**Kick-off memo: CNC rotary indexer**

Job shops with three-axis machining centres lose time and accuracy re-clamping small parts to reach each side. They need a fourth axis: a motor-driven rotary indexer with a horizontal spindle and a T-slotted faceplate. It turns the work to an angle and holds it while the machine cuts. Ship it ready to run, with its harness and a simple starter fixture for small parts. Plan for 400 a year.

**Must fit**
- Machine table with 14 mm T-slots; customers' tailstocks have a 135 mm centre height.
- Customers' fixtures: 12 mm T-slots to DIN 650, 55 H7 register, seats up to 140 mm across. A 36 mm bar must pass through with the fixture off.
- The machine cabinet's 200 V servo drive (up to 1 kW), 24 V signals, and 5 bar air that can rise to 7.

**Limits, loose cables apart**
- 570 mm long across the spindle, 300 mm high, 210 mm behind the work face.
- 65 kg complete.

**Performance**
- Work up to 65 kg, its centre of mass up to 100 mm ahead of the face.
- 24 rpm or more, turning endlessly both ways.
- 150 N m while turning; 250 N m held still at 5 bar.
- Locking moves the face by no more than 0.005 mm.
- Face run-out within 0.015 mm. Rotary play within 0.03 mm at 80 mm radius, and resettable without taking out the spindle.
- Off-balance work stays put if air or power fails.
- The control must know when the work is held and when it is free.

**Surroundings**
- Flood coolant and chips, every shift.
- Cables and air run to the enclosure wall as one bundle. Its wall bracket must stand a 100 N push on the bundle.

We are a machine shop with some sheet-metal work. Our gear hobber cuts spur gears only, and we have no thread grinder.

**Design reasoning**

**What the numbers ask for**

- Work: 65 kg is 638 N. With its centre 100 mm ahead of the face and bearings centred 53 and 134.5 mm behind it, the front bearing sees 638 × 234.5 / 81.5 = 1.8 kN.
- Turning: 150 N m at 24 rpm is only 377 W, but the motor torque must be multiplied many times.
- Holding: 250 N m with no shift of the face, so the hold must not push the spindle sideways.
- Failure of air or power: the drive itself must refuse to run backwards.

**Choosing the drive, the hold and the play setting**

| Choice | Option | At the brief's limits | Result |
|---|---|---|---|
| Drive | Gearless torque motor | At 30 kPa air-gap shear, a 160 mm rotor needs about 125 mm of active length; lets go without power | Rejected |
| | Spur or planetary train | Work can drive it backwards, so a motor brake alone would have to hold it | Rejected |
| | Single-start worm | Lead angle atan(2/30) = 3.8°; two starts would give 7.6° | Chosen |
| Hold | Air piston directly on a disc | 22.3 kN at 5 bar needs a 265 mm piston round a 115 mm tail; 3 mm left under the centre height | Rejected |
| | Band round the spindle | Pulls the spindle sideways | Rejected |
| | Oil piston fed by an 8:1 air booster | 150 mm piston | Chosen |
| Play | Two-lead worm, shifted endwise | Needs accurate thread grinding | Rejected |
| | Worm in an eccentric tube | Turned and bored | Chosen |

**Ninety to one under a 135 mm centre**

The wheel has 60 teeth of module 2, and the worm a 30 mm pitch diameter. The worm axis is then 135 − 60 − 15 = 60 mm above the base. A module 2.5 wheel would lower it to 45 mm and leave 6 mm of iron under the worm's 78 mm end pocket.

With 60:1 alone and half the power lost in the worm, 150 N m needs 5 N m from the motor. A 1 kW, 80 mm servo gives 4 N m. A 28:42 spur pair makes the ratio 90:1 and the need 3.3 N m. Top speed is 2,500 / 90 = 27.8 rpm. The pair also lets the motor lie beside the body, 52.5 mm above the worm.

The wheel force is 150 / 0.060 = 2.5 kN. Screws pull the wheel to the spindle, and four 5 mm spring pins at 35 mm radius can carry the torque at 1.1 kN each.

**Teeth without a worm hob**

Our hobber cannot cut a throated wheel, so a five-axis mill cuts the bronze teeth with a 2 mm ball, to the form the worm rolls out. The roots come out fully round, and the worm's tip is held to 0.9 module to clear them. The worm is nitrided and its flanks polished.

**Taking up play**

The worm sits 1.5 mm off the tube's centre. Turning the tube 15° moves it 1.5 × sin 15° = 0.39 mm, which changes backlash by 2 × 0.39 × tan 20° = 0.28 mm each way. Two opposed M6 screws turn the tube; an eighth of a turn is 0.01 mm. The gear case is centred on the worm's seal holder and follows it, so the spur gears keep their centres.

**Pinching a thin disc**

A 0.8 mm disc on the spindle's tail is pinched against the rear cover between radii 52 and 60 mm. A 0.5 mm spring disc, held at its rim, lies between it and the piston. Both faces therefore hold, and the piston carries no torque.

- Piston area: π(75² − 57.5²) = 7,285 mm². At 40 bar it gives 29.1 kN.
- Return springs and disc flexing take about 1.8 kN, leaving 27.3 kN.
- Torque at friction 0.1: 2 × 0.1 × 27.3 kN × 56 mm = 306 N m.
- Oil per stroke: 7,285 × 0.6 mm = 4.4 cm³, from a 9 cm³ booster.

Two oil-pressure switches report clamped (lost below 35 bar) and released (below 0.3 bar).

**Spindle and faceplate**

Two opposed taper roller bearings, 80 and 60 mm bore, are preloaded through a ground spacer and shim. The spindle bore is 40 mm. The faceplate is 160 mm across with four radial T-slots. It is trued within the play of its seat, screwed, then pinned.

**Keeping coolant out**

A V-ring sits behind the faceplate, with lip seals inboard and at the tail. Motor, valve and booster sit in a welded 2.5 mm sheet cover with gasketed lids. Cables leave downwards through a front hood, under a cloth chip flap.

**Pieces, materials and processes**

| Piece | Material | Process | What it asks of the shape |
|---|---|---|---|
| Body | Cast iron GJL-300 | Sand cast, machined | Draft, one core, 3 mm stock |
| Spindle | 42CrMo4 | Turned, ground | Seats ground in one holding |
| Faceplate | C45 | Turned, milled, face ground last | Slots open at the rim |
| Worm wheel | Bronze CuAl10 | Turned, five-axis milled | 1 mm root radius |
| Worm, spur gears | 31CrMoV9 | Turned; gears hobbed; nitrided | Run-outs, ground seats and bores |
| Carrier, piston, rear cover, rings | C45 | Turned | Lead-ins for seals |
| Brake and spring discs | Spring steel 301 | Laser cut | Flat |
| Eccentric tube | Ductile iron | Turned on two centres, milled | Round outside and bore |
| Gear case | Ductile iron | Milled from bar | Round inside corners |
| Cover, hood, lids | Mild steel | Laser cut, bent, welded, painted | One bend radius per sheet thickness |
| Flat gaskets | NBR | Cut from sheet | Flat seats |
| Starter fixture | C45, 42CrMo4, mild steel | Turned, milled, laser cut | 55 mm spigot, T-nut holes |

**Bought**

Servo motor with brake, bearings, seals, booster, valve, switches, hoses, glands, guide keys, hold-down clamps, pins and screws. A loose stop collar, turned here, goes in the box. So do two 14 mm guide keys with their M6 screws, four hold-down clamps with M12 bolts for 14 mm T-slots, and two M6 × 25 screws with nuts for the wall bracket; the model lacks all of these as yet.

**Order of assembly**

1. Plugs, oil window and eye bolt into the body; then the empty eccentric tube.
2. Front bearing, seal, spindle and wheel. True the wheel, screw it, then pin it.
3. Bearing carrier, rear bearing, spacer, piston, discs, ring, springs and rear cover.
4. Screw the worm in through the wheel; fit its bearings, seal holder and nut; set the play.
5. Spur gears, gear case and motor. The motor gear slides on by hand, which spares the encoder.
6. Cover with valve and booster, hood and harness; fill and bleed the clamp, then fit the lids.
7. Flap, the body's oil and its plug, V-ring, faceplate and fixture.

**Check against the brief**

| Target | Verdict |
|---|---|
| 570 × 300 mm, 210 mm behind face | Met: 513 × 271, 188 mm |
| 135 mm centre, 14 and 12 mm slots, 55 H7 | Met as drawn: 135, 14, 12 and 55 mm; the H7 limits aren't in the model yet and must go on the faceplate's drawing |
| 140 mm seat, 36 mm bar | Met: 158 mm flat, 40 mm bore |
| 65 kg complete | Estimated 59 kg, and about 1.5 kg of keys, clamps and screws in the box; to be weighed |
| 65 kg work | To be tested; 1.8 kN at the front bearing |
| 24 rpm, endless | Met: 27.8 rpm, no end stop |
| 150 N m turning | To be tested; needs 42% efficiency |
| 250 N m held at 5 bar | Calculated 306 N m; friction to be tested |
| 7 bar air | Oil at 56 bar puts 40.8 kN on twelve M6 screws, 3.4 kN each; to be tested |
| Face shift 0.005 mm | Estimated 0.001 mm; to be tested |
| Run-out 0.015 mm | To be tested on each unit |
| Play 0.03 mm at 80 mm | Worm set to 0.010–0.020 mm at 60 mm radius, so up to 0.0267 mm; slack in the spur gears can add 0.0034 mm, 0.0301 mm in all. Missed at that end, so the worm must be set to 0.018 mm at most; to be tested all round |
| Play resettable, spindle in place | Met: two M6 screws at the back turn the tube, for 0.28 mm each way |
| Hold without air or power | To be tested; the worm alone needs friction above 0.063, and the motor brake adds 2 × 90 = 180 N m at the table |
| Clamped and released signals | Released: the signal comes below 0.3 bar, or 0.2 kN on the piston; whether the return springs beat that and the O-rings' drag is to be worked out and tested. Clamped: the signal drops at 35 bar, where the hold is calculated at 265 N m; friction, and closing again at 5 bar air, to be tested |
| Flood coolant | To be tested |
| 100 N on the bracket | Met: 100 × 70 / 819 mm³ = 8.5 MPa in the plate, which yields at 235; 540 N on the sleeve holder's two M5 screws and 100 × 90 / 20 = 450 N on the wall's two M6, each good for over 3 kN |
| One bundle to the wall | Met: all cables and the air hose share one 26 mm conduit from the keeper plate to the wall bracket |
| 200 V drive up to 1 kW, 24 V signals | Met: 200 V, 1 kW motor; valve, switches and motor brake on 24 V. To be checked: that the cabinet can also feed the brake, about 0.5 A, and that its drive reads the encoder |
| Ready to run, with harness and fixture | Missed in part: the cable ends at the cabinet are bare, in the model too; which plugs do the customers' cabinets take, so that we can fit them? Guide keys, hold-down clamps and the wall bracket's M6 screws are to go in the box, but aren't modelled yet |
| 400 a year | Not costed; the wheels' 1,200 milling hours are still to be set against what the mill has free |

**Weak spots, to be put right**

- Each wheel takes about three hours, or some 1,200 hours a year. Hobbing would remove most of that, but our hobber can't do it; a price for having it done outside must be asked.
- A "clamped" switch set at 30 bar would let low air pass as clamped, since the hold there is only about 225 N m. Ours opens when the oil sinks to 35 bar, where 2 × 0.1 × (25.5 − 1.8) kN × 56 mm = 265 N m, so that air below 4.4 bar stops the cut. The friction, and that the switch closes again at 5 bar air, are still to be tested.
- The discs must stay dry. Only a long narrow gap keeps the rear bearing's grease from them, and one O-ring the clamp's oil. This stays open: the hold must be measured after long running, and the gap given a seal if grease gets through.
- Cutting vibration could let the worm creep after an air failure, so the control stops the cut, and the motor has a spring-set holding brake, closed whenever the table stands still. It must hold 150 / 90 = 1.7 N m and is bought for 2 N m; two 24 V cores in the motor cable open it. Motor and brake together may be no more than 190 mm long, or they come too near the leads behind them. A brake can add 40 mm to a motor, so the make must be chosen to that length.
- The flap hangs about 108 mm ahead of the work face, beside the faceplate. How much room do the customers' tool heads need there? If they reach it, it must be cut shorter.

design.py (build123d, millimetres) builds the pieces and their assembly, and ends with product, the parts list, where each made piece names the folder of its shop programs. Its other words: bodies: what moves as one, the first standing still; joins: how the copies of a body hold; joints: a tree, each at 0 in the pose drawn; holds_by: the pair that keeps a setting, or hand, or load; stops: copies that meet at the end of a range; couples: gears, screws, belts and cables; springs: their two ends; order: each copy with the way it comes from, and how far; show: about six seconds of the product at work; beside: lies by the product; carries: the load of its use; yearly: how many are made in a year; spec: the ratings, loads, sizes and flows of such a product; harnesses: wires and cables with their ends, holds and runs, cut to length; fills: oil, gas, sand, potting or vacuum in a vessel, not drawn. Part 1 of 4:

FILE: design.py
"""CNC rotary indexer, 160 mm: worm drive 90:1, disc clamp worked by an air-over-oil booster."""

from math import acos, asin, cos, degrees, hypot, pi, radians, sin, sqrt, tan
from typing import NamedTuple

from build123d import *


FIT, GRIP, PIN_OVER = 0.02, 0.02, 0.01  # play of a locating fit, off the shaft; interference of a bearing, gear or dowel; a dowel (m6) over its size
EDGE_BREAK = 0.3  # cut edges that a hand meets are chamfered on the mill or tumbled, and are drawn square
PITCH = {3: 0.5, 4: 0.7, 5: 0.8, 6: 1, 8: 1.25}
CLEAR = {3: 3.4, 4: 4.5, 5: 5.5, 6: 6.6, 8: 9}
G18, G14, G12 = (9.73, 0.907), (13.16, 1.337), (20.96, 1.814)  # ISO 228 pipe threads


class Holes(NamedTuple):
    """Like holes under a plane. Tapped ones are drawn at the major diameter."""

    plane: Plane
    places: list
    d: float
    depth: float  # of the full diameter, or of the thread
    pitch: float = 0
    through: bool = False
    seat: tuple = ()  # counterbore: diameter, depth
    reamed: bool = False
    flat: bool = False  # a blind hole with a flat floor

    @property
    def core(self):
        return round((self.d - self.pitch) * 4) / 4 if self.d > 13 else round(self.d - self.pitch + 0.001, 1)

    @property
    def drilled(self):
        return self.depth + (0 if self.through else 2 * self.pitch + self.reamed)

    def at(self, lift=0.0):
        return [self.plane.location * Pos(u, v, lift) for u, v in self.places]


def tapped(plane, places, size, depth, through=False):
    return Holes(plane, places, size, depth, PITCH[size], through)


def passing(plane, places, size, depth, seat=()):
    return Holes(plane, places, CLEAR[size], depth, through=True, seat=seat)


def pin_seats(plane, places, d, depth, through=False):
    """Reamed holes that dowels are pressed into."""
    return Holes(plane, places, round(d + PIN_OVER - GRIP, 2), depth, through=through, reamed=True)


def pin_holes(plane, places, d, depth, through=True):
    """Drilled holes for coiled spring pins, which fill both holes without play and give where they are out of line."""
    return Holes(plane, places, d, depth, through=through)


def polar(r, angle):
    return r * cos(radians(angle)), r * sin(radians(angle))


def ring(d, count, start=0.0, centre=(0, 0)):
    return [(centre[0] + u, centre[1] + v) for u, v in (polar(d / 2, start + 360 * k / count) for k in range(count))]


def grid(us, vs):
    return [(u, v) for u in us for v in vs]


def chamfered(profile):
    """The corners of a profile; a third number breaks its corner by so much."""
    points = []
    for k, (u, v, *edge) in enumerate(profile):
        if edge:
            sides = [Vector(p[0] - u, p[1] - v).normalized() * edge[0] for p in (profile[k - 1], profile[(k + 1) % len(profile)])]
            points += [(u + s.X, v + s.Y) for s in sides]
        else:
            points.append((u, v))
    return points


def half_section(profile, grooves=()):
    """The sketch of a turned piece; a groove is (face radius, root radius, z, width)."""
    with BuildSketch(Plane.XZ) as sketch:
        Polygon(*chamfered(profile), align=None)
        for face, root, z, width in grooves:
            with Locations(((face + root) / 2, z + width / 2)):
                Rectangle(abs(face - root), width, mode=Mode.SUBTRACT)
    return sketch.sketch


def rounded(corners, plane=Plane.XY):
    """The sketch of an outline; a third number is its corner's radius."""
    with BuildSketch() as sketch:
        Polygon(*[c[:2] for c in corners], align=None)
        for u, v, *r in corners:
            if r:
                fillet(sketch.vertices().sort_by_distance((u, v, 0))[0], r[0])
    return plane * sketch.sketch


def folded(corners, t, plane):
    """The section of a sheet along its middle line, bent to an inner radius of one thickness."""
    with BuildSketch(plane) as sketch:
        with BuildLine():
            FilletPolyline(*corners, radius=1.5 * t)
        trace(line_width=t)
    return sketch.sketch


def drill(*sets):
    """Sinks holes into the piece that is being built."""
    for h in sets:
        r, core = h.d / 2, h.core / 2 if h.pitch else h.d / 2 - 0.05 * h.reamed
        mouth = [(h.seat[0] / 2, 0), (h.seat[0] / 2, -h.seat[1]), (r, -h.seat[1])] if h.seat else [(r, 0)]
        floor = [(0, -h.depth)] if h.through or h.flat else [(core, -h.depth), (core, -h.drilled), (0, -h.drilled - core * tan(radians(20)))]
        with BuildPart(mode=Mode.PRIVATE) as tool:
            revolve(half_section(list(dict.fromkeys([(0, 0), *mouth, (r, -h.depth), *floor]))), Axis.Z)
        with Locations(*h.at()):
            add(tool.part, mode=Mode.SUBTRACT)


def block(xs, ys, zs, mode=Mode.ADD):
    """A box between three pairs of coordinates, in the piece that is being built."""
    with Locations((sum(xs) / 2, sum(ys) / 2, sum(zs) / 2)):
        Box(*(abs(b - a) for a, b in (xs, ys, zs)), mode=mode)


def top(z):
    return Plane.XY.offset(z)


def under(z):
    return Plane((0, 0, z), (1, 0, 0), (0, 0, -1))


def front(y):
    return Plane.XZ.offset(-y)


def right(x):
    return Plane.YZ.offset(x)


def rear(y):  # places are (z, x)
    return Plane.ZX.offset(y)


def left(x):  # places are (z, y)
    return Plane.ZY.offset(-x)


def radial(r, angle):  # places are (sideways, z)
    return Plane(Rot(0, 0, angle) * right(r).location)


# Spindle: stations are distances behind the faceplate's face
CENTRE = 135
PLATE_R, PLATE_T, PLATE_BORE_R, NOSE_R, NOSE_AT, BORE_R = 80, 29, 27.5, 50, 23, 20
SLOT_W, SLOT_HEAD_W, SLOT_HEAD_H, SLOT_FLOOR, SLOT_END = 12, 19, 8, 20, 40  # T-slot 12, DIN 650
SLOT_ANGLES = (45, 135, 225, 315)
LAND_R, LAND_AT, LAND_GAP, V_RING_R, V_RING_W = 74, 32, 0.5, 65, 8  # the faceplate's back runs in a recess of the body, against a V-ring that keeps coolant out
PLATE_PIN, DRIVE_PIN = 8, 5  # spring pins carry the torque into the faceplate, and from the wheel and the brake disc
FRONT_BEARING, FRONT_BEARING_AT = (80, 110, 20), 43  # 32916
REAR_BEARING, REAR_BEARING_AT = (60, 85, 17), 126  # 32912, packed with grease; class 6X keeps its width within 0.1
REAR_CAGE_ROOM = 4  # DIN 5418: between its cup and the inner seal
FRONT_SEAL, INNER_SEAL, REAR_SEAL = (100, 120, 8), (60, 75, 8), (70, 85, 8)  # the first two keep the oil in, the third keeps coolant out
SEAL_TRACK = 7.5  # from the back of a DIN 3760 seal, 8 wide, to the end of its track
FRONT_SEAL_AT, FRONT_SHOULDER, REAR_CONE_AT, DISC_AT = LAND_AT + LAND_GAP, FRONT_BEARING_AT + FRONT_BEARING[2], REAR_BEARING_AT + REAR_BEARING[2], 164.1
SHIM_T = 1.6  # ground to the measured stack: first the spacer, for the brake disc's gap, then the shim, for 0.04 of preload on the bearings
SPINDLE_END = DISC_AT - SHIM_T
FRONT_SEAT_R, REAR_SEAT_R = (FRONT_BEARING[0] + GRIP) / 2, REAR_BEARING[0] / 2
FRONT_CUP_R, REAR_CUP_R = (FRONT_BEARING[1] - GRIP) / 2, (REAR_BEARING[1] - GRIP) / 2

# Gearing
MODULE, WHEEL_TEETH, WORM_R, WHEEL_AT, WHEEL_W, WHEEL_WEB, WHEEL_BORE_R = 2, 60, 15, 74, 20, 10, 30.5
WHEEL_R, LEAD, FLANK = MODULE * WHEEL_TEETH / 2, pi * MODULE, tan(radians(20))  # single-start worm, form ZA
RIM_R, THROAT_R = WHEEL_R + 1.5 * MODULE, WORM_R - MODULE  # the wheel's throat wraps the worm
# The wheel's teeth are milled to the form that the worm would hob, and the worm's flanks are polished after nitriding, not ground
WORM_PLAY, BACKLASH = 0.03, 0.08  # backlash of the worm set as cut, which the eccentric sets to 0.015; backlash of the spur gears
WHEEL_BACK, WORM_Y, WORM_Z = WHEEL_AT + WHEEL_W, WHEEL_AT + WHEEL_W / 2, CENTRE - WHEEL_R - WORM_R
SPUR_MODULE, PINION_TEETH, GEAR_TEETH = 1.5, 28, 42
MOTOR_Z = WORM_Z + SPUR_MODULE * (PINION_TEETH + GEAR_TEETH) / 2

# Body
BODY_FRONT, BODY_BACK, BODY_R, BODY_RIGHT, DRAFT, STOCK = 31, 145, 90.5, 92, 1, 3
FLANGE_AT, FLANGE_LEFT, FLANGE_TOP = 122, -93.5, 231
LEDGE_FRONT, LEDGE_BACK, LEDGE_HALF, LEDGE_H, STEP_H = 3, 19, 83, 24, 34
KEY_W, KEY_DEPTH, KEY_SCREWS = 14, 4, (20, 125)  # slot for the guide keys of a 14 mm T-slot
CLAMP_SLOT_FROM, CLAMP_SLOT_H, CLAMP_SLOT_DEPTH = 42, 14, 8  # for the rear hold-down blocks
SHOULDER_R, CHAMBER_R, CHAMBER_AT, SPIGOT_R, SPIGOT_AT = 51, 66, 68, 65, 114
SUMP_HALF, SUMP_BACK, SUMP_FLOOR, SUMP_FRONT, SUMP_ROOF = 44, 108, 20, 48, 62
TOP_SEAT, LEFT_SEAT, LEFT_SEAT_R = 222.5, -87.5, 50
EYE, EYE_SEAT_D, FILLER, FILLER_D, FILLER_THREAD = (53, 76), 22, (0, 82), 32, (24, 1.5)
PORT_R, PORT_ANGLES, PORT_D = 73, (-30, -90), 3  # the clamp's oil comes in at the side of its cylinder; air leaves at the crown and rises to the nipple
PORTS = [polar(PORT_R, angle) for angle in PORT_ANGLES]
OIL_Y, OIL_Z, BLEEDER = 122, CENTRE - PORTS[0][1], (85, 128)
SENSOR_Y, SENSOR_ANGLE, SENSOR_SEAT, SENSOR_GAP, SENSOR_HEAD = 101, -30, 101, 1.5, 16  # the home switch points at the spindle's axis; its stop sets the gap

# Worm cartridge: stations along the worm from under the spindle
ECCENTRIC, TUBE_R, TUBE_FLANGE_R, TUBE_START, TUBE_SEAT, TUBE_END = 1.5, 26, 38, -75, -67, BODY_RIGHT + 0.1
TUBE_Y, TUBE_POCKET_R, TUBE_CIRCLE, TUBE_SWING, WINDOW_HALF, WINDOW_AT = WORM_Y + ECCENTRIC, 39, 64, 15, 44, 9
TUBE_FLAT, ADJUSTER_ARM, ADJUSTER_L = 27, 14, 20  # two opposed screws on a flat of the flange turn the tube: an eighth of a turn is 0.01 of backlash
WORM_BEARING, LEFT_SHOULDER, RIGHT_SHOULDER = (17, 40, 13.25), -47, 64  # 30203
ABUTMENT_R, CAGE_ROOM = 17, 2  # DIN 5418: the shoulder behind each cup, and the room inside it for the cage
WORM_SEAL, WORM_SEAL_AT, HOLDER_END, HOLDER_RING, HOLDER_GLAND = (17, 30, 7), 85, 97.5, (54, 2.5), 2  # they keep the oil out of the gear case
LEFT_CUP, RIGHT_CUP, JOURNAL_R, CUP_R = LEFT_SHOULDER - WORM_BEARING[2], RIGHT_SHOULDER + WORM_BEARING[2], (WORM_BEARING[0] + GRIP) / 2, WORM_BEARING[1] / 2
THREAD_HALF, NECK_R, NUT_THREAD, NUT_L = 25, 12, (42, 1.5), 14
GEAR_AT, GEAR_TEETH_AT, GEAR_END, GEAR_BORE_R, GEAR_HUB_R = 94, 103, 117, 7.5, 15
PINION_AT, PINION_TEETH_END, PINION_END, MOTOR_SHAFT_R, PINION_HUB_R = 102, 118, 128, 9.5, 17
GEAR_KEY, PINION_KEY = (5, 3, 2.3, 16), (6, 3.5, 2.8, 22)  # DIN 6885: width, depth in shaft, depth in hub, length
GEAR_KEY_AT, PINION_KEY_AT = GEAR_END - 10, (PINION_AT + PINION_END) / 2

# Gear case and motor face (servo 80)
# The case is centred on the seal holder, so it follows the worm when the backlash is set, and the gears keep their centres; they run in grease
CASE_AT, MOTOR_AT, CASE_HALF, CASE_BOTTOM, CASE_TOP, CASE_CORNER, CASE_CHIN = BODY_RIGHT, 137, 40, 20, 168, 8, 12
CASE_SLOPE_Y, CASE_SLOPE_Z = 82, 153  # the top falls away under the oil union
BED_W, BED_DEPTH, CASE_GASKET_T = 3, 1.6, 2  # the gasket lies sunk, so that the case seats on iron
GEAR_ROOM_R, GEAR_ROOM_END, PINION_ROOM_R, MOTOR_SPIGOT_R, MOTOR_RECESS = 35, 121, 25, 35, 4.6
MOTOR_HALF, MOTOR_FLANGE_T, MOTOR_L, POWER_SOCKET_X, ENCODER_SOCKET_X, SOCKET_H = 40, 10, 190, 262, 308, 10
CASE_PLACES = grid((WORM_Y - 31, WORM_Y + 31), (29,)) + grid((WORM_Y - 32, WORM_Y - 10), (160,))  # clear of the motor
MOTOR_PLACES = ring(90, 4, 45, (WORM_Y, MOTOR_Z))

# Clamp: the bearing carrier is its cylinder; the piston presses spring disc and brake disc against the rear cover
DISC_R, DISC_T, DISC_GAP, STROKE = 60, 0.8, 0.1, 0.4
SPRING_DISC_T = 0.5  # pinched at its rim, it takes the torque on the piston's side without play
GUIDE_PIN = 4  # two loose pins keep the springs' seats in line, and carry no torque
GRIP_R = 52  # the discs are gripped from here to DISC_R; the rest of each is free to flex
CARRIER_AT, CARRIER_R, CARRIER_FACE, REGISTER_R, REGISTER_AT = REAR_BEARING_AT - REAR_CAGE_ROOM - INNER_SEAL[2], 88.5, DISC_AT - DISC_GAP - SPRING_DISC_T, 86.5, 160
RING_AT, RING_SEAT, RING_END, RING_LEAD_IN = DISC_AT + DISC_T, 173, 182, 1.5
ANVIL, RIM_AT, RIM_END = RING_AT + DISC_GAP, CARRIER_FACE + SPRING_DISC_T, 175.5
PISTON_SEAT, CYLINDER_FLOOR, PISTON_HEAD_AT, PISTON_HEAD_END, PISTON_NOSE = 144, 153, 154.5, 162, CARRIER_FACE - STROKE
PISTON_R, TAIL_R, PISTON_PLAY, REGISTER_PLAY, SPACER_R = 75, 57.5, 0.05, 0.08, REAR_SEAL[0] / 2
COVER_CIRCLE, COVER_SCREWS, SPRING_CIRCLE, SPRINGS, SPRING_D, SPRING_SINK, SPRING_SEAT = 162, 12, 133, 12, 6, 7.5, 4.5
SPRING_L, SPRING_WIRE, SPRING_FREE = ANVIL + SPRING_SINK - PISTON_HEAD_END + SPRING_SEAT, 1, 20
CORD, GLAND, GROOVE_W = 3.1, 2.65, 4  # O-rings G145 and G110 on the piston, G125 on the carrier
DOG_R, DOG_INNER, DOG_HALF, DOG_T = 58, 44.5, 14, 12  # the home dog has no slots: the control's offset sets the zero
SENSOR_TIP = DOG_R + SENSOR_GAP - SENSOR_SEAT
DOG_ANGLE = SENSOR_ANGLE + 1.5 - degrees(asin(DOG_HALF / DOG_R))  # its edge passes the switch 1.5 degrees before zero

# Fixture
FIXTURE_R, FIXTURE_T, FIXTURE_CIRCLE, FIXTURE_SPIGOT = 64, 13, 96, 5
BLOCK_HALF, BLOCK_LOW, BLOCK_HIGH, BLOCK_H, BLOCK_SCREWS = 32, -16, 10, 18, 23
BOSS_H, TONGUE_HALF, TONGUE_TOP, TONGUE_H, STRAP_SEAT = 26, 11, -9, 47, 7
STRAP_HALF, STRAP_T, STRAP_FROM, STRAP_TO, TOE_L, TOE_H, JACK_AT, STRAP_SCREW_AT = 7, 6, 3, 44, 7, 5, 8, 20
NOSE_HALF, NOSE_TOP, NOSE_T = 12, -3, 4

# Motor cover
WALL, SHEET = 2.5, 2
GASKET_T, GASKET_GAP = 1, 0.8
CLINCH_D, CLINCH_SHANK, CLINCH_H = 6.4, 1.4, 7.5  # closed-end nuts behind the sheet
MOUNT_GASKET_T, MOUNT_AT, MOUNT_T = 2, BODY_RIGHT + 1.6, 7  # a closed flange, faced after welding, carries the cover
COVER_AT = MOUNT_AT + MOUNT_T
COVER_FRONT, COVER_BACK, COVER_BOTTOM, COVER_STEP, COVER_TOP, RISER, COVER_END = 33, 180, 10, 223, 265, 190, 412
COVER_X, COVER_Y, COVER_Z = (RISER + COVER_END) / 2, (COVER_FRONT + COVER_BACK) / 2, (COVER_BOTTOM + COVER_TOP) / 2
LID, LID_OPENING, PANEL, PANEL_OPENING = (202, 135), (168, 102), (139, 245), (104, 204)
LID_PLACES = grid((COVER_X - 79, COVER_X, COVER_X + 79), (COVER_Y - 59.5, COVER_Y + 59.5)) + grid((COVER_X - 92, COVER_X + 92), (COVER_Y,))
PANEL_PLACES = grid((COVER_Y - 61, COVER_Y + 61), [COVER_Z + z for z in (-100, -50, 0, 50, 100)]) + grid((COVER_Y,), (COVER_Z - 111, COVER_Z + 111))
STEP_X, STEP_LID, STEP_OPENING = 145, (82, 139), (50, 107)  # the lid on the step opens on oil union, home switch and the upper screws of flange and gear case
STEP_PLACES = grid((STEP_X - 33, STEP_X + 33), (COVER_Y - 36, COVER_Y + 36)) + grid((STEP_X,), (COVER_Y - 61.5, COVER_Y + 61.5))
COVER_PLACES = [(45, 180), (55, 210), (100, 210), (138, 195), (138, 95), (126, 19), (42, 19)]
EARTH, VENT, VENT_THREAD = (POWER_SOCKET_X, 236), (26, 385), (12, 1.5)
BOOSTER_X, BOOSTER_Z, BOOSTER_L, BOOSTER_HALF, BOOSTER_CAP, OIL_BLOCK = 225, 198, 160, 30, 24, 62
BOOSTER_Y, AIR_X = COVER_BACK - WALL - BOOSTER_HALF, BOOSTER_X + BOOSTER_L - BOOSTER_CAP / 2
BOOSTER_PLACES = grid((BOOSTER_Z - 20, BOOSTER_Z + 20), (BOOSTER_X + BOOSTER_CAP / 2, AIR_X))
LINE_Y, LINE_Z, LINE_D, CLIP_DROP, VALVE_X, VALVE_L, OUTLET_Z = 25.2, 256, 8, 10.5, 203.5, 60, 240
VALVE_PLACES = grid((242,), (50, 82))
TERMINAL, TERMINAL_X, TERMINAL_Z, TERMINAL_PITCH = (56, 30, 16), 368, 125, 5
TERMINAL_PLACES = grid((TERMINAL_Z,), (TERMINAL_X - 23, TERMINAL_X + 23))
TAG, TAG_T, TAG_X, TAG_ZS, TAG_RIVETS = (42, 14), 0.8, 155, (170.5, 185.5, 200.5), 16.5

# Cable hood and chip flap
HOOD_X, HOOD_HALF, HOOD_FRONT, HOOD_BOTTOM, HOOD_TOP = 300, 92, -32, 135, 232
HOOD_BACK = COVER_FRONT - GASKET_GAP - SHEET
BASE_HALF, BASE_BOTTOM, BASE_TOP, CABLE_WINDOW, CABLE_WINDOW_Z = 106, 112, 253, (150, 76), 186
CLIP_XS = (HOOD_X - 78, HOOD_X, HOOD_X + 78)
CLIP_PLACES = grid(CLIP_XS, (LINE_Z - CLIP_DROP,))
BASE_PLACES = grid((HOOD_X - 99.5, HOOD_X + 99.5), (121, 184)) + [(HOOD_X, 121)]
GLAND_XS, GLAND_Y, GLAND_D = (POWER_SOCKET_X, 345), -6, 25
STRIP, STRIP_Y = (170, 38), -4
STRIP_PLACES = grid((HOOD_X - 72, HOOD_X, HOOD_X + 72), (STRIP_Y + 3,))
FLAP_T, FLAP_BACK, FLAP_HALF, FLAP_RADII, FLAP_TURNS, FLAP_DROP = 1, 18, 93, (4.5, 40), (87, -22), 40  # the cloth hangs in two folds, without creases
SKIRT = [(-FLAP_HALF, 0), (-147, -46, 40), (-168, -103, 60), (-171, -164, 4), (-80, -164, 150), (20, -140, 80), (85, -72, 60), (FLAP_HALF, -26, 60), (FLAP_HALF, 0)]

# Plates that carry the harness's sleeve, and the stop collar
# The saddles close round the sleeve without squeezing it
BULKHEAD, BULKHEAD_T, KEEPER, KEEPER_T = (90, 118), 8, (64, 50), 5
SADDLE, SADDLE_L, SADDLE_MITRE, SADDLE_X, SADDLE_Y, SADDLE_SCREWS = (45, 45), 54, 35, 6, 90, grid((10,), (-9, 9))
SADDLE_WALL = 5
COLLAR_R, COLLAR_T, COLLAR_BORE_R = 30, 22, 6

FACEPLATE = [(PLATE_BORE_R, 0, 1), (PLATE_R, 0, 1), (PLATE_R, PLATE_T, 1.5), (LAND_R, PLATE_T), (LAND_R, LAND_AT, 0.3), (NOSE_R, LAND_AT, 0.5), (NOSE_R, NOSE_AT), (PLATE_BORE_R, NOSE_AT, 0.5)]
PLATE_HOLES = passing(under(0), ring(78, 4), 8, NOSE_AT, (14, 9))
PLATE_PINS = pin_holes(under(0), ring(78, 2, 20), PLATE_PIN, NOSE_AT)
PLATE_MARKS = Holes(under(0), ring(141, 4, 68), 7, 0.5, flat=True)


def make_faceplate():
    with BuildPart() as part:
        revolve(half_section(FACEPLATE), Axis.Z)
        for width, z in ((SLOT_W, 0), (SLOT_HEAD_W, SLOT_FLOOR - SLOT_HEAD_H)):
            with BuildSketch(top(z)):
                with PolarLocations(PLATE_R, len(SLOT_ANGLES), SLOT_ANGLES[0]):
                    SlotCenterToCenter(2 * (PLATE_R - SLOT_END), width)
            extrude(amount=SLOT_FLOOR - z, mode=Mode.SUBTRACT)
        drill(PLATE_HOLES, PLATE_PINS, PLATE_MARKS)
    return part.part


SPINDLE = [(BORE_R, NOSE_AT, 1), (NOSE_R - FIT / 2, NOSE_AT, 1.5), (NOSE_R - FIT / 2, FRONT_SEAL_AT + SEAL_TRACK), (NOSE_R - 1.7, FRONT_BEARING_AT), (FRONT_SEAT_R, FRONT_BEARING_AT),
           (FRONT_SEAT_R, WHEEL_AT, 0.5), (WHEEL_BORE_R - FIT / 2, WHEEL_AT), (WHEEL_BORE_R - FIT / 2, WHEEL_AT + WHEEL_WEB), (REAR_SEAT_R, WHEEL_AT + WHEEL_WEB + 2),
           (REAR_SEAT_R, SPINDLE_END - 5), (REAR_SEAT_R - 1.5, SPINDLE_END), (BORE_R, SPINDLE_END, 0.5)]  # tapers lead the seals' lips on
NOSE_TAPS, NOSE_PINS = tapped(under(NOSE_AT), PLATE_HOLES.places, 8, 13), pin_holes(under(NOSE_AT), PLATE_PINS.places, PLATE_PIN, 10, False)
WHEEL_TAPS, SHOULDER_PINS = tapped(top(WHEEL_AT), ring(70, 8, 22.5), 5, 12), pin_holes(top(WHEEL_AT), ring(70, 4), DRIVE_PIN, 8, False)
END_TAPS, END_PINS = tapped(top(SPINDLE_END), ring(50, 8), 5, 12), pin_holes(top(SPINDLE_END), ring(50, 4, 22.5), DRIVE_PIN, 8, False)


def make_spindle():
    with BuildPart() as part:
        revolve(half_section(SPINDLE), Axis.Z)
        drill(NOSE_TAPS, NOSE_PINS, WHEEL_TAPS, SHOULDER_PINS, END_TAPS, END_PINS)
    return part.part


def toothed(module, teeth):
    """The sketch of a 20 degree involute gear, with a tooth on the x axis."""
    pitch, pressure = module * teeth / 2, radians(20)
    base, root, tip = pitch * cos(pressure), pitch - 1.25 * module, pitch + module

    def flank(r, tooth, side):
        roll = acos(min(base / r, 1))
        half = (pi * module - BACKLASH) / (4 * pitch) + tan(pressure) - pressure - tan(roll) + roll
        return polar(r, 360 * tooth / teeth + side * degrees(half))

    with BuildSketch() as sketch:
        with BuildLine():
            for k in range(teeth):
                ThreePointArc(flank(root, k, -1), flank(pitch, k, -1), flank(tip, k, -1))
                RadiusArc(flank(tip, k, -1), flank(tip, k, 1), -tip)
                ThreePointArc(flank(tip, k, 1), flank(pitch, k, 1), flank(root, k, 1))
                RadiusArc(flank(root, k, 1), flank(root, k + 1, -1), -root)
        make_face()
    return sketch.sketch


WHEEL = [(WHEEL_BORE_R, WHEEL_AT, 0.5), (RIM_R, WHEEL_AT), (RIM_R, WHEEL_BACK), (43, WHEEL_BACK, 0.5), (43, WHEEL_AT + WHEEL_WEB), (WHEEL_BORE_R, WHEEL_AT + WHEEL_WEB, 0.5)]
WHEEL_HOLES = passing(top(WHEEL_AT + WHEEL_WEB), WHEEL_TAPS.places, 5, WHEEL_WEB)
WHEEL_PINS = pin_holes(WHEEL_HOLES.plane, SHOULDER_PINS.places, DRIVE_PIN, WHEEL_WEB)
PULLER_TAPS = tapped(top(WHEEL_BACK), ring(100, 2, 45), 6, 10)
DOG_HOLES = passing(top(DOG_T), grid((50,), (-8, 8)), 4, DOG_T, (8, 4.5))
DOG_TAPS = tapped(top(WHEEL_BACK).rotated((0, 0, DOG_ANGLE)), DOG_HOLES.places, 4, 10)


def tooth_gap(h):
    """The gap that the worm's thread rolls out of the wheel, in the plane that lies h behind the middle of its face; its root is fully rounded."""

    def flank(r, side):
        high, rise = sqrt(r**2 - h**2), LEAD / (2 * pi)
        along = side * (LEAD / 4 + WORM_PLAY / 2 + (WORM_R - r) * FLANK) + rise * asin(h / r)
        touch = (high - WORM_R) / (side * FLANK * high / r + rise * h / r**2)
        return Vector(WHEEL_R + WORM_R - high, touch, WORM_Y + h).rotate(Axis.Z, degrees((along - touch) / WHEEL_R))

    mouth, root = hypot(WHEEL_R + WORM_R - RIM_R, h), WORM_R + MODULE
    a, b = ([flank(mouth + (root - mouth) * k / 3, side) for k in range(4)] for side in (-1, 1))
    down, up = Edge.make_spline(a), Edge.make_spline(b[::-1])
    floor = Edge.make_spline(Edge.make_tangent_arc(a[-1], down % 1, b[-1]).positions([k / 4 for k in range(5)]))
    return Face(Wire([down, floor, up, Edge.make_line(b[0], a[0])]))


def make_worm_wheel():
    gap = loft([tooth_gap(k * (WHEEL_W + 1) / 6) for k in range(-3, 4)])
    with BuildPart() as part:
        revolve(half_section(WHEEL), Axis.Z)
        with Locations((0, 0, WORM_Y)):
            Torus(WHEEL_R + WORM_R, THROAT_R, mode=Mode.SUBTRACT)
        drill(WHEEL_HOLES, WHEEL_PINS, DOG_TAPS, PULLER_TAPS)
        with PolarLocations(0, WHEEL_TEETH, 180 / WHEEL_TEETH):
            add(gap, mode=Mode.SUBTRACT)
    return part.part


DOG = [(DOG_INNER, -DOG_HALF, 2), (DOG_R - 2, -DOG_HALF, 2), (DOG_R, -DOG_HALF / 4), (DOG_R, DOG_HALF / 4), (DOG_R - 2, DOG_HALF, 2), (DOG_INNER, DOG_HALF, 2)]


def make_home_dog():
    with BuildPart() as part:
        extrude(rounded(DOG), DOG_T)
        drill(DOG_HOLES)
    return part.part


WORM_TIP_R, WORM_ROOT_R = WORM_R + 0.9 * MODULE, WORM_R - 1.25 * MODULE  # the tip is topped to clear the wheel's round roots
GROOVE_TIP = LEAD / 2 - 2 * (WORM_R - WORM_ROOT_R) * FLANK  # width of the thread's groove at its root
TRACK_R, GEAR_SEAT_R = WORM_SEAL[0] / 2 - FIT, GEAR_BORE_R + GRIP / 2  # the bearing passes freely over the seal's track
WORM = [(0, LEFT_CUP - 1), (JOURNAL_R, LEFT_CUP - 1, 1), (JOURNAL_R, LEFT_SHOULDER), (NECK_R, LEFT_SHOULDER, 0.5), (NECK_R, -THREAD_HALF), (WORM_TIP_R, -THREAD_HALF, 2),
        (WORM_TIP_R, THREAD_HALF, 2), (NECK_R, THREAD_HALF), (NECK_R, RIGHT_SHOULDER, 0.5), (JOURNAL_R, RIGHT_SHOULDER), (JOURNAL_R, RIGHT_CUP), (TRACK_R, RIGHT_CUP + 1),
        (TRACK_R, GEAR_AT - 2), (GEAR_BORE_R + 0.5, GEAR_AT), (GEAR_SEAT_R, GEAR_AT), (GEAR_SEAT_R, GEAR_END, 0.5), (0, GEAR_END)]


def keyseat(key, shaft_r, z):
    """Cuts the seat of a parallel key into the shaft that is being built."""
    extrude(key_outline(key, right(shaft_r - key[1]).location * Pos(0, z)), key[0], mode=Mode.SUBTRACT)


def key_outline(key, place=Location()):
    with BuildSketch(Plane(place)) as sketch:
        SlotOverall(key[3], key[0], rotation=90)
    return sketch.sketch


def make_worm_shaft():
    outer = WORM_TIP_R + 0.2
    flare = (outer - WORM_ROOT_R) * FLANK
    groove = half_section([(WORM_ROOT_R, -GROOVE_TIP / 2), (outer, -GROOVE_TIP / 2 - flare), (outer, GROOVE_TIP / 2 + flare), (WORM_ROOT_R, GROOVE_TIP / 2)])
    turn = sweep(groove, Helix(LEAD, LEAD, WORM_R), is_frenet=True)
    with BuildPart() as part:
        revolve(half_section(WORM), Axis.Z)
        for k in range(-5, 6):
            with Locations((0, 0, (k - 0.5) * LEAD)):
                add(turn, mode=Mode.SUBTRACT)
        keyseat(GEAR_KEY, GEAR_BORE_R, GEAR_KEY_AT)
    return part.part


TUBE_OUTSIDE = [(0, TUBE_START), (TUBE_FLANGE_R, TUBE_START, 0.5), (TUBE_FLANGE_R, TUBE_SEAT, 0.5), (TUBE_R - FIT, TUBE_SEAT), (TUBE_R - FIT, TUBE_END, 1), (0, TUBE_END)]
TUBE_THREADS = [(TUBE_START, LEFT_CUP + 1), (TUBE_END, RIGHT_CUP + 3)]
TUBE_INSIDE = [(NUT_THREAD[0] / 2, TUBE_START), (NUT_THREAD[0] / 2, TUBE_THREADS[0][1]), (CUP_R, TUBE_THREADS[0][1]),
               (CUP_R, TUBE_THREADS[1][1]), (NUT_THREAD[0] / 2, TUBE_THREADS[1][1]), (NUT_THREAD[0] / 2, TUBE_END)]
TUBE_DRAIN = Holes(right(TUBE_R), [(0, 0)], 10, TUBE_R, through=True)
TUBE_SLOTS = (25, 155, 230, 310)


def make_eccentric_tube():
    with BuildPart() as part:
        revolve(half_section(TUBE_OUTSIDE), Axis.Z)
        bore = Pos(0, -ECCENTRIC) * half_section([(0, TUBE_START), *TUBE_INSIDE, (0, TUBE_END)])
        revolve(bore, Axis((0, -ECCENTRIC, 0), (0, 0, 1)), mode=Mode.SUBTRACT)
        block((-TUBE_R, -WINDOW_AT), (-TUBE_R, TUBE_R), (-WINDOW_HALF, WINDOW_HALF), Mode.SUBTRACT)
        block((-TUBE_FLANGE_R, TUBE_FLANGE_R), (TUBE_FLAT, TUBE_FLANGE_R), (TUBE_START, TUBE_SEAT), Mode.SUBTRACT)
        with BuildSketch(top(TUBE_START)):
            for angle in TUBE_SLOTS:
                SlotArc(Edge.make_circle(TUBE_CIRCLE / 2, start_angle=angle - TUBE_SWING, end_angle=angle + TUBE_SWING), CLEAR[5])
        extrude(amount=TUBE_SEAT - TUBE_START, mode=Mode.SUBTRACT)
        drill(TUBE_DRAIN)
    return part.part


WORM_NUT = [(6, 0, 0.5), (NUT_THREAD[0] / 2, 0, 1), (NUT_THREAD[0] / 2, NUT_L - 2, 1), (CUP_R - 0.5, NUT_L - 2), (CUP_R - 0.5, NUT_L), (ABUTMENT_R, NUT_L),
            (ABUTMENT_R, NUT_L - CAGE_ROOM), (6, NUT_L - CAGE_ROOM)]
NUT_LEAF, NUT_SLIT, NUT_HINGE = 3.5, 1, -5  # a screw from the cover's side pinches the slit, and so locks the thread
NUT_PINS = Holes(under(0), ring(30, 2, 90), 4, 8)
LOCK_HOLE = passing(under(0), [(12.5, 0)], 4, NUT_LEAF)
LOCK_TAP = tapped(under(0), LOCK_HOLE.places, 4, NUT_L - CAGE_ROOM, True)


def make_worm_nut():
    with BuildPart() as part:
        revolve(half_section(WORM_NUT), Axis.Z)
        block((NUT_HINGE, NUT_THREAD[0]), (-NUT_THREAD[0], NUT_THREAD[0]), (NUT_LEAF, NUT_LEAF + NUT_SLIT), Mode.SUBTRACT)
        drill(NUT_PINS, LOCK_HOLE, LOCK_TAP)
    return part.part


HOLDER_THREAD_AT, HOLDER_BORE_R, PILOT_R = RIGHT_CUP + 4.5, 14, GEAR_ROOM_R - FIT / 2
SEAL_HOLDER = [(ABUTMENT_R, RIGHT_CUP, 0.3), (CUP_R - FIT / 2, RIGHT_CUP, 0.5), (CUP_R - FIT / 2, HOLDER_THREAD_AT), (NUT_THREAD[0] / 2, HOLDER_THREAD_AT + 1), (NUT_THREAD[0] / 2, TUBE_END),
               (PILOT_R, TUBE_END, 0.3), (PILOT_R, HOLDER_END, 0.5), (GEAR_HUB_R + 1, HOLDER_END, 0.5), (GEAR_HUB_R + 1, GEAR_AT - 1), (WORM_SEAL[1] / 2, WORM_SEAL_AT + WORM_SEAL[2]),
               (WORM_SEAL[1] / 2, WORM_SEAL_AT), (HOLDER_BORE_R, WORM_SEAL_AT), (HOLDER_BORE_R, RIGHT_CUP + CAGE_ROOM), (ABUTMENT_R, RIGHT_CUP + CAGE_ROOM)]
HOLDER_GROOVES = [(NUT_THREAD[0] / 2, NUT_THREAD[0] / 2 - 1.1, TUBE_END - 3, 3)]
HOLDER_PINS = Holes(top(HOLDER_END), ring(48, 2), 4, 3.5, flat=True)


def make_seal_holder():
    with BuildPart() as part:
        revolve(half_section(SEAL_HOLDER, HOLDER_GROOVES), Axis.Z)
        drill(HOLDER_PINS)
    return part.part


CAP_T, CAP_SPIGOT, CAP_R = 5, 6, TUBE_POCKET_R - 0.05
WORM_COVER = [(0, -CAP_T), (LEFT_SEAT_R - 1, -CAP_T, 1), (LEFT_SEAT_R - 1, 0), (CAP_R, 0), (CAP_R, CAP_SPIGOT, 0.8), (0, CAP_SPIGOT)]
CAP_GROOVES = [(CAP_R, TUBE_POCKET_R - 1.6, 1.5, 2.65)]
CAP_HOLES = passing(under(-CAP_T), ring(88, 4, 45), 5, CAP_T)


def make_worm_cover():
    with BuildPart() as part:
        revolve(half_section(WORM_COVER, CAP_GROOVES), Axis.Z)
        drill(CAP_HOLES)
    return part.part


# The worm's gear is shrunk on over its key. The motor's slides on by hand, to spare bearings and encoder; one set screw pinches the key and one the shaft
PINION_BORE_R = MOTOR_SHAFT_R  # keyed hub 19 H7
GEAR_R, PINION_R = (SPUR_MODULE * (teeth / 2 + 1) for teeth in (GEAR_TEETH, PINION_TEETH))
GEAR = [(GEAR_BORE_R, GEAR_AT, 0.3), (GEAR_HUB_R, GEAR_AT, 0.5), (GEAR_HUB_R, GEAR_TEETH_AT), (GEAR_R, GEAR_TEETH_AT), (GEAR_R, GEAR_END), (GEAR_BORE_R, GEAR_END, 0.3)]
PINION = [(PINION_BORE_R, PINION_AT, 0.3), (PINION_R, PINION_AT), (PINION_R, PINION_TEETH_END), (PINION_HUB_R, PINION_TEETH_END), (PINION_HUB_R, PINION_END, 0.5), (PINION_BORE_R, PINION_END, 0.8)]
GEAR_SET = tapped(rear(GEAR_HUB_R), [(HOLDER_END + 2, 0)], 4, GEAR_HUB_R, True)
PINION_SET_AT, KEY_TOP = (PINION_TEETH_END + PINION_END) / 2, MOTOR_SHAFT_R - PINION_KEY[1] + PINION_KEY[0]
PINION_SET = tapped(rear(PINION_HUB_R), [(PINION_SET_AT, 0)], 4, PINION_HUB_R, True)
KEY_SET = tapped(right(PINION_HUB_R), [(0, PINION_SET_AT)], 4, PINION_HUB_R - KEY_TOP, True)


def spur_gear(profile, teeth, key, *set_screws):
    bore, start, end = profile[0][0], profile[0][1], profile[-1][1]
    with BuildPart() as part:
        revolve(half_section([(p[0] + 1, p[1]) if len(p) == 2 and p[0] > SPUR_MODULE * teeth / 2 else p for p in profile]), Axis.Z)
        extrude(top(start) * toothed(SPUR_MODULE, teeth), end - start, mode=Mode.INTERSECT)
        block((0, bore + key[2]), (-key[0] / 2, key[0] / 2), (start, end), Mode.SUBTRACT)
        drill(*set_screws)
    return part.part


def make_worm_gear():
    return spur_gear(GEAR, GEAR_TEETH, GEAR_KEY, GEAR_SET)


def make_motor_gear():
    return spur_gear(PINION, PINION_TEETH, PINION_KEY, PINION_SET, KEY_SET)


COVER_RING = ring(COVER_CIRCLE, COVER_SCREWS, 180 / COVER_SCREWS)
CARRIER_SPIGOT_R, INNER_SEAL_END = SPIGOT_R - FIT / 2, CARRIER_AT + INNER_SEAL[2]
CARRIER = [(INNER_SEAL[1] / 2, CARRIER_AT, 1), (CARRIER_SPIGOT_R, CARRIER_AT, 1.5), (CARRIER_SPIGOT_R, BODY_BACK), (CARRIER_R, BODY_BACK, 0.5), (CARRIER_R, REGISTER_AT - 0.5, 0.3),
           (REGISTER_R - REGISTER_PLAY, REGISTER_AT - 0.5), (REGISTER_R - REGISTER_PLAY, CARRIER_FACE, 0.5), (PISTON_R, CARRIER_FACE, 1), (PISTON_R, CYLINDER_FLOOR), (TAIL_R, CYLINDER_FLOOR, 1),
           (TAIL_R, PISTON_SEAT), (REAR_CUP_R, PISTON_SEAT, 0.5), (REAR_CUP_R, REAR_BEARING_AT), (39.5, REAR_BEARING_AT), (39.5, INNER_SEAL_END), (INNER_SEAL[1] / 2, INNER_SEAL_END)]
CARRIER_GROOVES = [(CARRIER_SPIGOT_R, SPIGOT_R - 2.5, 121, GROOVE_W)]
CARRIER_HOLES = passing(top(CARRIER_FACE), COVER_RING, 6, CARRIER_FACE - BODY_BACK)
JACKING_TAPS = tapped(top(CARRIER_FACE), ring(COVER_CIRCLE, 2), 6, CARRIER_HOLES.depth, True)
CYLINDER_PORTS = Holes(top(CYLINDER_FLOOR), PORTS, PORT_D, CYLINDER_FLOOR - BODY_BACK, through=True)


def make_bearing_carrier():
    with BuildPart() as part:
        revolve(half_section(CARRIER, CARRIER_GROOVES), Axis.Z)
        drill(CARRIER_HOLES, JACKING_TAPS, CYLINDER_PORTS)
    return part.part


DISC_HOLES, DISC_PINS = passing(top(DISC_T), END_TAPS.places, 5, DISC_T), pin_holes(top(DISC_T), END_PINS.places, DRIVE_PIN, DISC_T)


def end_washer(r, t, *holes):
    """A flat ring on the spindle's end."""
    with BuildPart() as part:
        with BuildSketch():
            Circle(r)
            Circle(BORE_R + 0.25, mode=Mode.SUBTRACT)
        extrude(amount=t)
        drill(*holes)
    return part.part


def make_brake_disc():
    return end_washer(DISC_R, DISC_T, DISC_HOLES, DISC_PINS)


def make_bearing_shim():
    return end_washer(REAR_SEAT_R - 0.4, SHIM_T, passing(top(SHIM_T), END_TAPS.places + END_PINS.places, 5, SHIM_T))


SPACER = [(REAR_SEAT_R + 0.05, REAR_CONE_AT, 0.5), (SPACER_R, REAR_CONE_AT, 0.5), (SPACER_R, DISC_AT, 0.5), (REAR_SEAT_R + 0.05, DISC_AT, 0.5)]


def make_disc_spacer():
    with BuildPart() as part:
        revolve(half_section(SPACER), Axis.Z)
    return part.part


RING = [(BORE_R, RING_AT, 0.5), (REAR_SEAL[0] / 2, RING_AT, 0.5), (REAR_SEAL[0] / 2, RING_END, RING_LEAD_IN), (30, RING_END, 0.5), (30, RING_SEAT), (BORE_R, RING_SEAT, 0.5)]
RING_HOLES = passing(top(RING_SEAT), END_TAPS.places, 5, RING_SEAT - RING_AT)
RING_PINS = pin_holes(RING_HOLES.plane, END_PINS.places, DRIVE_PIN, RING_HOLES.depth)


def make_compression_ring():
    with BuildPart() as part:
        revolve(half_section(RING), Axis.Z)
        drill(RING_HOLES, RING_PINS)
    return part.part


HEAD_R, REAR_SEAL_AT = PISTON_R - PISTON_PLAY, RING_END - RING_LEAD_IN - SEAL_TRACK
PISTON_BORE_R = SPACER_R + 0.4  # a long narrow gap keeps the bearing's grease from the discs
PISTON = [(PISTON_BORE_R, PISTON_SEAT, 0.5), (TAIL_R - PISTON_PLAY, PISTON_SEAT, 0.5), (TAIL_R - PISTON_PLAY, PISTON_HEAD_AT), (HEAD_R, PISTON_HEAD_AT, 0.3), (HEAD_R, PISTON_HEAD_END, 0.3),
          (DISC_R, PISTON_HEAD_END), (DISC_R, PISTON_NOSE, 0.3), (GRIP_R, PISTON_NOSE, 0.3), (GRIP_R, PISTON_HEAD_END), (PISTON_BORE_R, PISTON_HEAD_END, 0.5)]
PISTON_GROOVES = [(HEAD_R, PISTON_R - GLAND, PISTON_HEAD_AT + 1.5, GROOVE_W), (TAIL_R - PISTON_PLAY, TAIL_R - GLAND, PISTON_SEAT + 2.5, GROOVE_W)]
SPRING_POCKETS = Holes(under(ANVIL), ring(SPRING_CIRCLE, SPRINGS, 180 / SPRINGS), SPRING_D + 0.5, SPRING_SINK, flat=True)
SPRING_SEATS = SPRING_POCKETS._replace(plane=top(PISTON_HEAD_END), depth=SPRING_SEAT)
PIN_SEATS = pin_seats(under(ANVIL), ring(SPRING_CIRCLE, 2), GUIDE_PIN, 7.5)
PIN_GUIDES = SPRING_SEATS._replace(places=PIN_SEATS.places, d=GUIDE_PIN + 0.3)


def make_piston():
    with BuildPart() as part:
        revolve(half_section(PISTON, PISTON_GROOVES), Axis.Z)
        drill(SPRING_SEATS, PIN_GUIDES)
    return part.part


def make_return_spring():
    with BuildPart() as part:
        revolve(half_section(sleeve(SPRING_D - 2 * SPRING_WIRE, SPRING_D, 0, SPRING_L)), Axis.Z)
    return part.part


def make_spring_disc():
    with BuildPart() as part:
        with BuildSketch():
            Circle(REGISTER_R - 0.5)
            Circle(GRIP_R - 1, mode=Mode.SUBTRACT)
        extrude(amount=SPRING_DISC_T)
        drill(*(Holes(top(SPRING_DISC_T), h.places, d, SPRING_DISC_T, through=True) for h, d in ((CARRIER_HOLES, CLEAR[6]), (SPRING_SEATS, SPRING_D + 1.5), (PIN_SEATS, CLEAR[GUIDE_PIN]))))
    return part.part


REAR_COVER = [(REGISTER_R, REGISTER_AT, 0.3), (CARRIER_R, REGISTER_AT, 0.3), (CARRIER_R, RIM_END, 1.5), (PISTON_R, RIM_END), (PISTON_R, RING_END, 1), (REAR_SEAL[1] / 2, RING_END, 0.8),
              (REAR_SEAL[1] / 2, REAR_SEAL_AT), (37, REAR_SEAL_AT), (37, ANVIL + 1), (GRIP_R, ANVIL + 1), (GRIP_R, ANVIL, 0.3), (PISTON_R, ANVIL), (PISTON_R, RIM_AT, 0.3), (REGISTER_R, RIM_AT)]
COVER_HOLES = passing(top(RIM_END), COVER_RING, 6, RIM_END - RIM_AT)


def make_rear_cover():
    with BuildPart() as part:
        revolve(half_section(REAR_COVER), Axis.Z)
        drill(COVER_HOLES, SPRING_POCKETS, PIN_SEATS)
    return part.part


ON_SPINDLE = Location((0, 0, CENTRE), (-90, 0, 0))
ON_WORM, ON_TUBE, ON_MOTOR = (Location((0, y, z), (0, 90, 0)) for y, z in ((WORM_Y, WORM_Z), (TUBE_Y, WORM_Z), (WORM_Y, MOTOR_Z)))
FRONT_SEAL_END, RECESS_R, V_RING_SEAT = FRONT_SEAL_AT + FRONT_SEAL[2], LAND_R + LAND_GAP, LAND_AT + V_RING_W
BODY_BORES = [(RECESS_R, BODY_FRONT - STOCK), (RECESS_R, V_RING_SEAT), (V_RING_R, V_RING_SEAT), (V_RING_R, FRONT_SEAL_AT), (FRONT_SEAL[1] / 2, FRONT_SEAL_AT), (FRONT_SEAL[1] / 2, FRONT_SEAL_END),
              (FRONT_CUP_R, FRONT_SEAL_END), (FRONT_CUP_R, FRONT_SHOULDER), (SHOULDER_R, FRONT_SHOULDER), (SHOULDER_R, SPIGOT_AT - STOCK), (SPIGOT_R, SPIGOT_AT - STOCK), (SPIGOT_R, BODY_BACK)]
HOLDER_BED_R, HOLDER_BED_AT = HOLDER_RING[0] / 2 + HOLDER_RING[1], TUBE_END - HOLDER_GLAND
TUBE_BORES = [(0, FLANGE_LEFT), (TUBE_POCKET_R, FLANGE_LEFT), (TUBE_POCKET_R, TUBE_SEAT), (TUBE_R, TUBE_SEAT), (TUBE_R, HOLDER_BED_AT), (HOLDER_BED_R, HOLDER_BED_AT), (HOLDER_BED_R, BODY_RIGHT), (0, BODY_RIGHT)]
REAR_TAPS = tapped(rear(BODY_BACK), [(CENTRE - v, u) for u, v in COVER_RING], 6, 11)
ADJUSTER_TAPS = tapped(rear(BODY_BACK), grid((WORM_Z - ADJUSTER_ARM, WORM_Z + ADJUSTER_ARM), ((TUBE_START + TUBE_SEAT) / 2,)), 6, 25, True)
DRAIN_TAP = Holes(rear(BODY_BACK), [(SUMP_FLOOR + 6, 0)], G14[0], 14, G14[1])
DRAIN_WAY = Holes(rear(BODY_BACK), DRAIN_TAP.places, 8, BODY_BACK - SUMP_BACK + 9, through=True)
TUBE_TAPS = tapped(left(TUBE_SEAT), [(WORM_Z - u, TUBE_Y + v) for u, v in (polar(TUBE_CIRCLE / 2, angle) for angle in TUBE_SLOTS)], 5, 10)
CAP_TAPS = tapped(left(LEFT_SEAT), ring(88, 4, 45, (WORM_Z, TUBE_Y)), 5, 8.5)
WINDOW_TAP = Holes(left(LEFT_SEAT), [(CENTRE - 7, WORM_Y)], G12[0], -LEFT_SEAT - CHAMBER_R + 4, G12[1], True)
CASE_TAPS = tapped(right(BODY_RIGHT), CASE_PLACES, 6, 14)
COVER_TAPS = tapped(right(BODY_RIGHT), COVER_PLACES, 6, 13)
SENSOR_TAP = Holes(Plane(ON_SPINDLE * radial(SENSOR_SEAT, SENSOR_ANGLE).location), [(0, SENSOR_Y)], 8, SENSOR_SEAT - CHAMBER_R + 1, 1, True)
OIL_TAP = Holes(right(BODY_RIGHT), [(OIL_Y, OIL_Z)], G18[0], 9, G18[1])
OIL_WAY = Holes(right(BODY_RIGHT), OIL_TAP.places, 4, BODY_RIGHT - PORTS[0][0] + 1)
PORT_WAYS = [Holes(rear(BODY_BACK), [(CENTRE - v, u)], 4, BODY_BACK - y + 2.5, seat=(8, 1.15)) for (u, v), y in zip(PORTS, (OIL_Y, BLEEDER[1]))]  # each with the bed of an O-ring
CROWN_WAY = Holes(right(BODY_RIGHT), [(BLEEDER[1], CENTRE + PORT_R)], PORT_D, BODY_RIGHT, seat=(4, 4))  # its mouth is plugged
BLEED_TAP = tapped(top(FLANGE_TOP), [BLEEDER], 6, 10)
BLEED_WAY = Holes(top(FLANGE_TOP), BLEED_TAP.places, PORT_D, FLANGE_TOP - CENTRE - PORT_R - 0.2)

EYE_TAP = tapped(top(TOP_SEAT), [EYE], 8, 17)
FILLER_TAP = Holes(top(TOP_SEAT), [FILLER], FILLER_THREAD[0], TOP_SEAT - CENTRE - CHAMBER_R + 4, FILLER_THREAD[1], True)
KEY_TAPS = tapped(under(KEY_DEPTH), [(0, -y) for y in KEY_SCREWS], 6, 9)
LEAD_INS = [(rear(BODY_BACK), (CENTRE, 0), SPIGOT_R, 1), (front(FRONT_SEAL_AT), (0, CENTRE), FRONT_SEAL[1] / 2, 0.8),
            (left(LEFT_SEAT), (WORM_Z, TUBE_Y), TUBE_POCKET_R, 0.6)]  # for the seals: face, centre, radius, chamfer
SPOT_FACES = [(top(TOP_SEAT), EYE, EYE_SEAT_D), (top(TOP_SEAT), FILLER, FILLER_D + 2), (left(LEFT_SEAT), WINDOW_TAP.places[0], 32), (left(LEFT_SEAT), (WORM_Z, TUBE_Y), 2 * LEFT_SEAT_R),
              (SENSOR_TAP.plane, SENSOR_TAP.places[0], 14)]


def body_outside():
    """The body as the pattern forms it, drawn toward the front, with stock on the base, back, right side, flange top and ledge."""
    # The sides lean by the draft
    low, wide = -STOCK - 1.5, BODY_RIGHT + STOCK + 1.5
    with BuildPart() as part:
        extrude(rounded([(-BODY_R, low), (wide, low), (wide, CENTRE + BODY_R), (-BODY_R, CENTRE + BODY_R, BODY_R)], front(FLANGE_AT)), FLANGE_AT - BODY_FRONT, taper=DRAFT)
        fillet([e for e in part.edges().group_by(Axis.Y)[0] if e.center().Z > 0 and e.center().X < BODY_RIGHT], 3)
        flange = [(FLANGE_LEFT, low - 0.5), (wide + 0.5, low - 0.5), (wide + 0.5, FLANGE_TOP + STOCK), (FLANGE_LEFT, FLANGE_TOP + STOCK, 8)]
        extrude(rounded(flange, front(BODY_BACK + STOCK)), BODY_BACK + STOCK - FLANGE_AT, taper=DRAFT)
        ledge = [(-LEDGE_HALF, -2.5), (LEDGE_HALF, -2.5), (LEDGE_HALF, STEP_H, 4), (-LEDGE_HALF, STEP_H, 4)]
        extrude(rounded(ledge, front(BODY_FRONT)), BODY_FRONT - LEDGE_FRONT + STOCK, taper=DRAFT)
        fillet([e for e in part.edges().filter_by_position(Axis.Y, BODY_FRONT, BODY_FRONT) if abs(e.center().X) < LEDGE_HALF + 0.1 and 0 < e.center().Z < 2 * STEP_H], 2)
        fillet([e for e in part.edges().filter_by_position(Axis.Y, FLANGE_AT, FLANGE_AT) if 0 < e.center().Z < CENTRE + BODY_R + 1 and abs(e.center().X) < BODY_R + 1], 2)
    return part.part
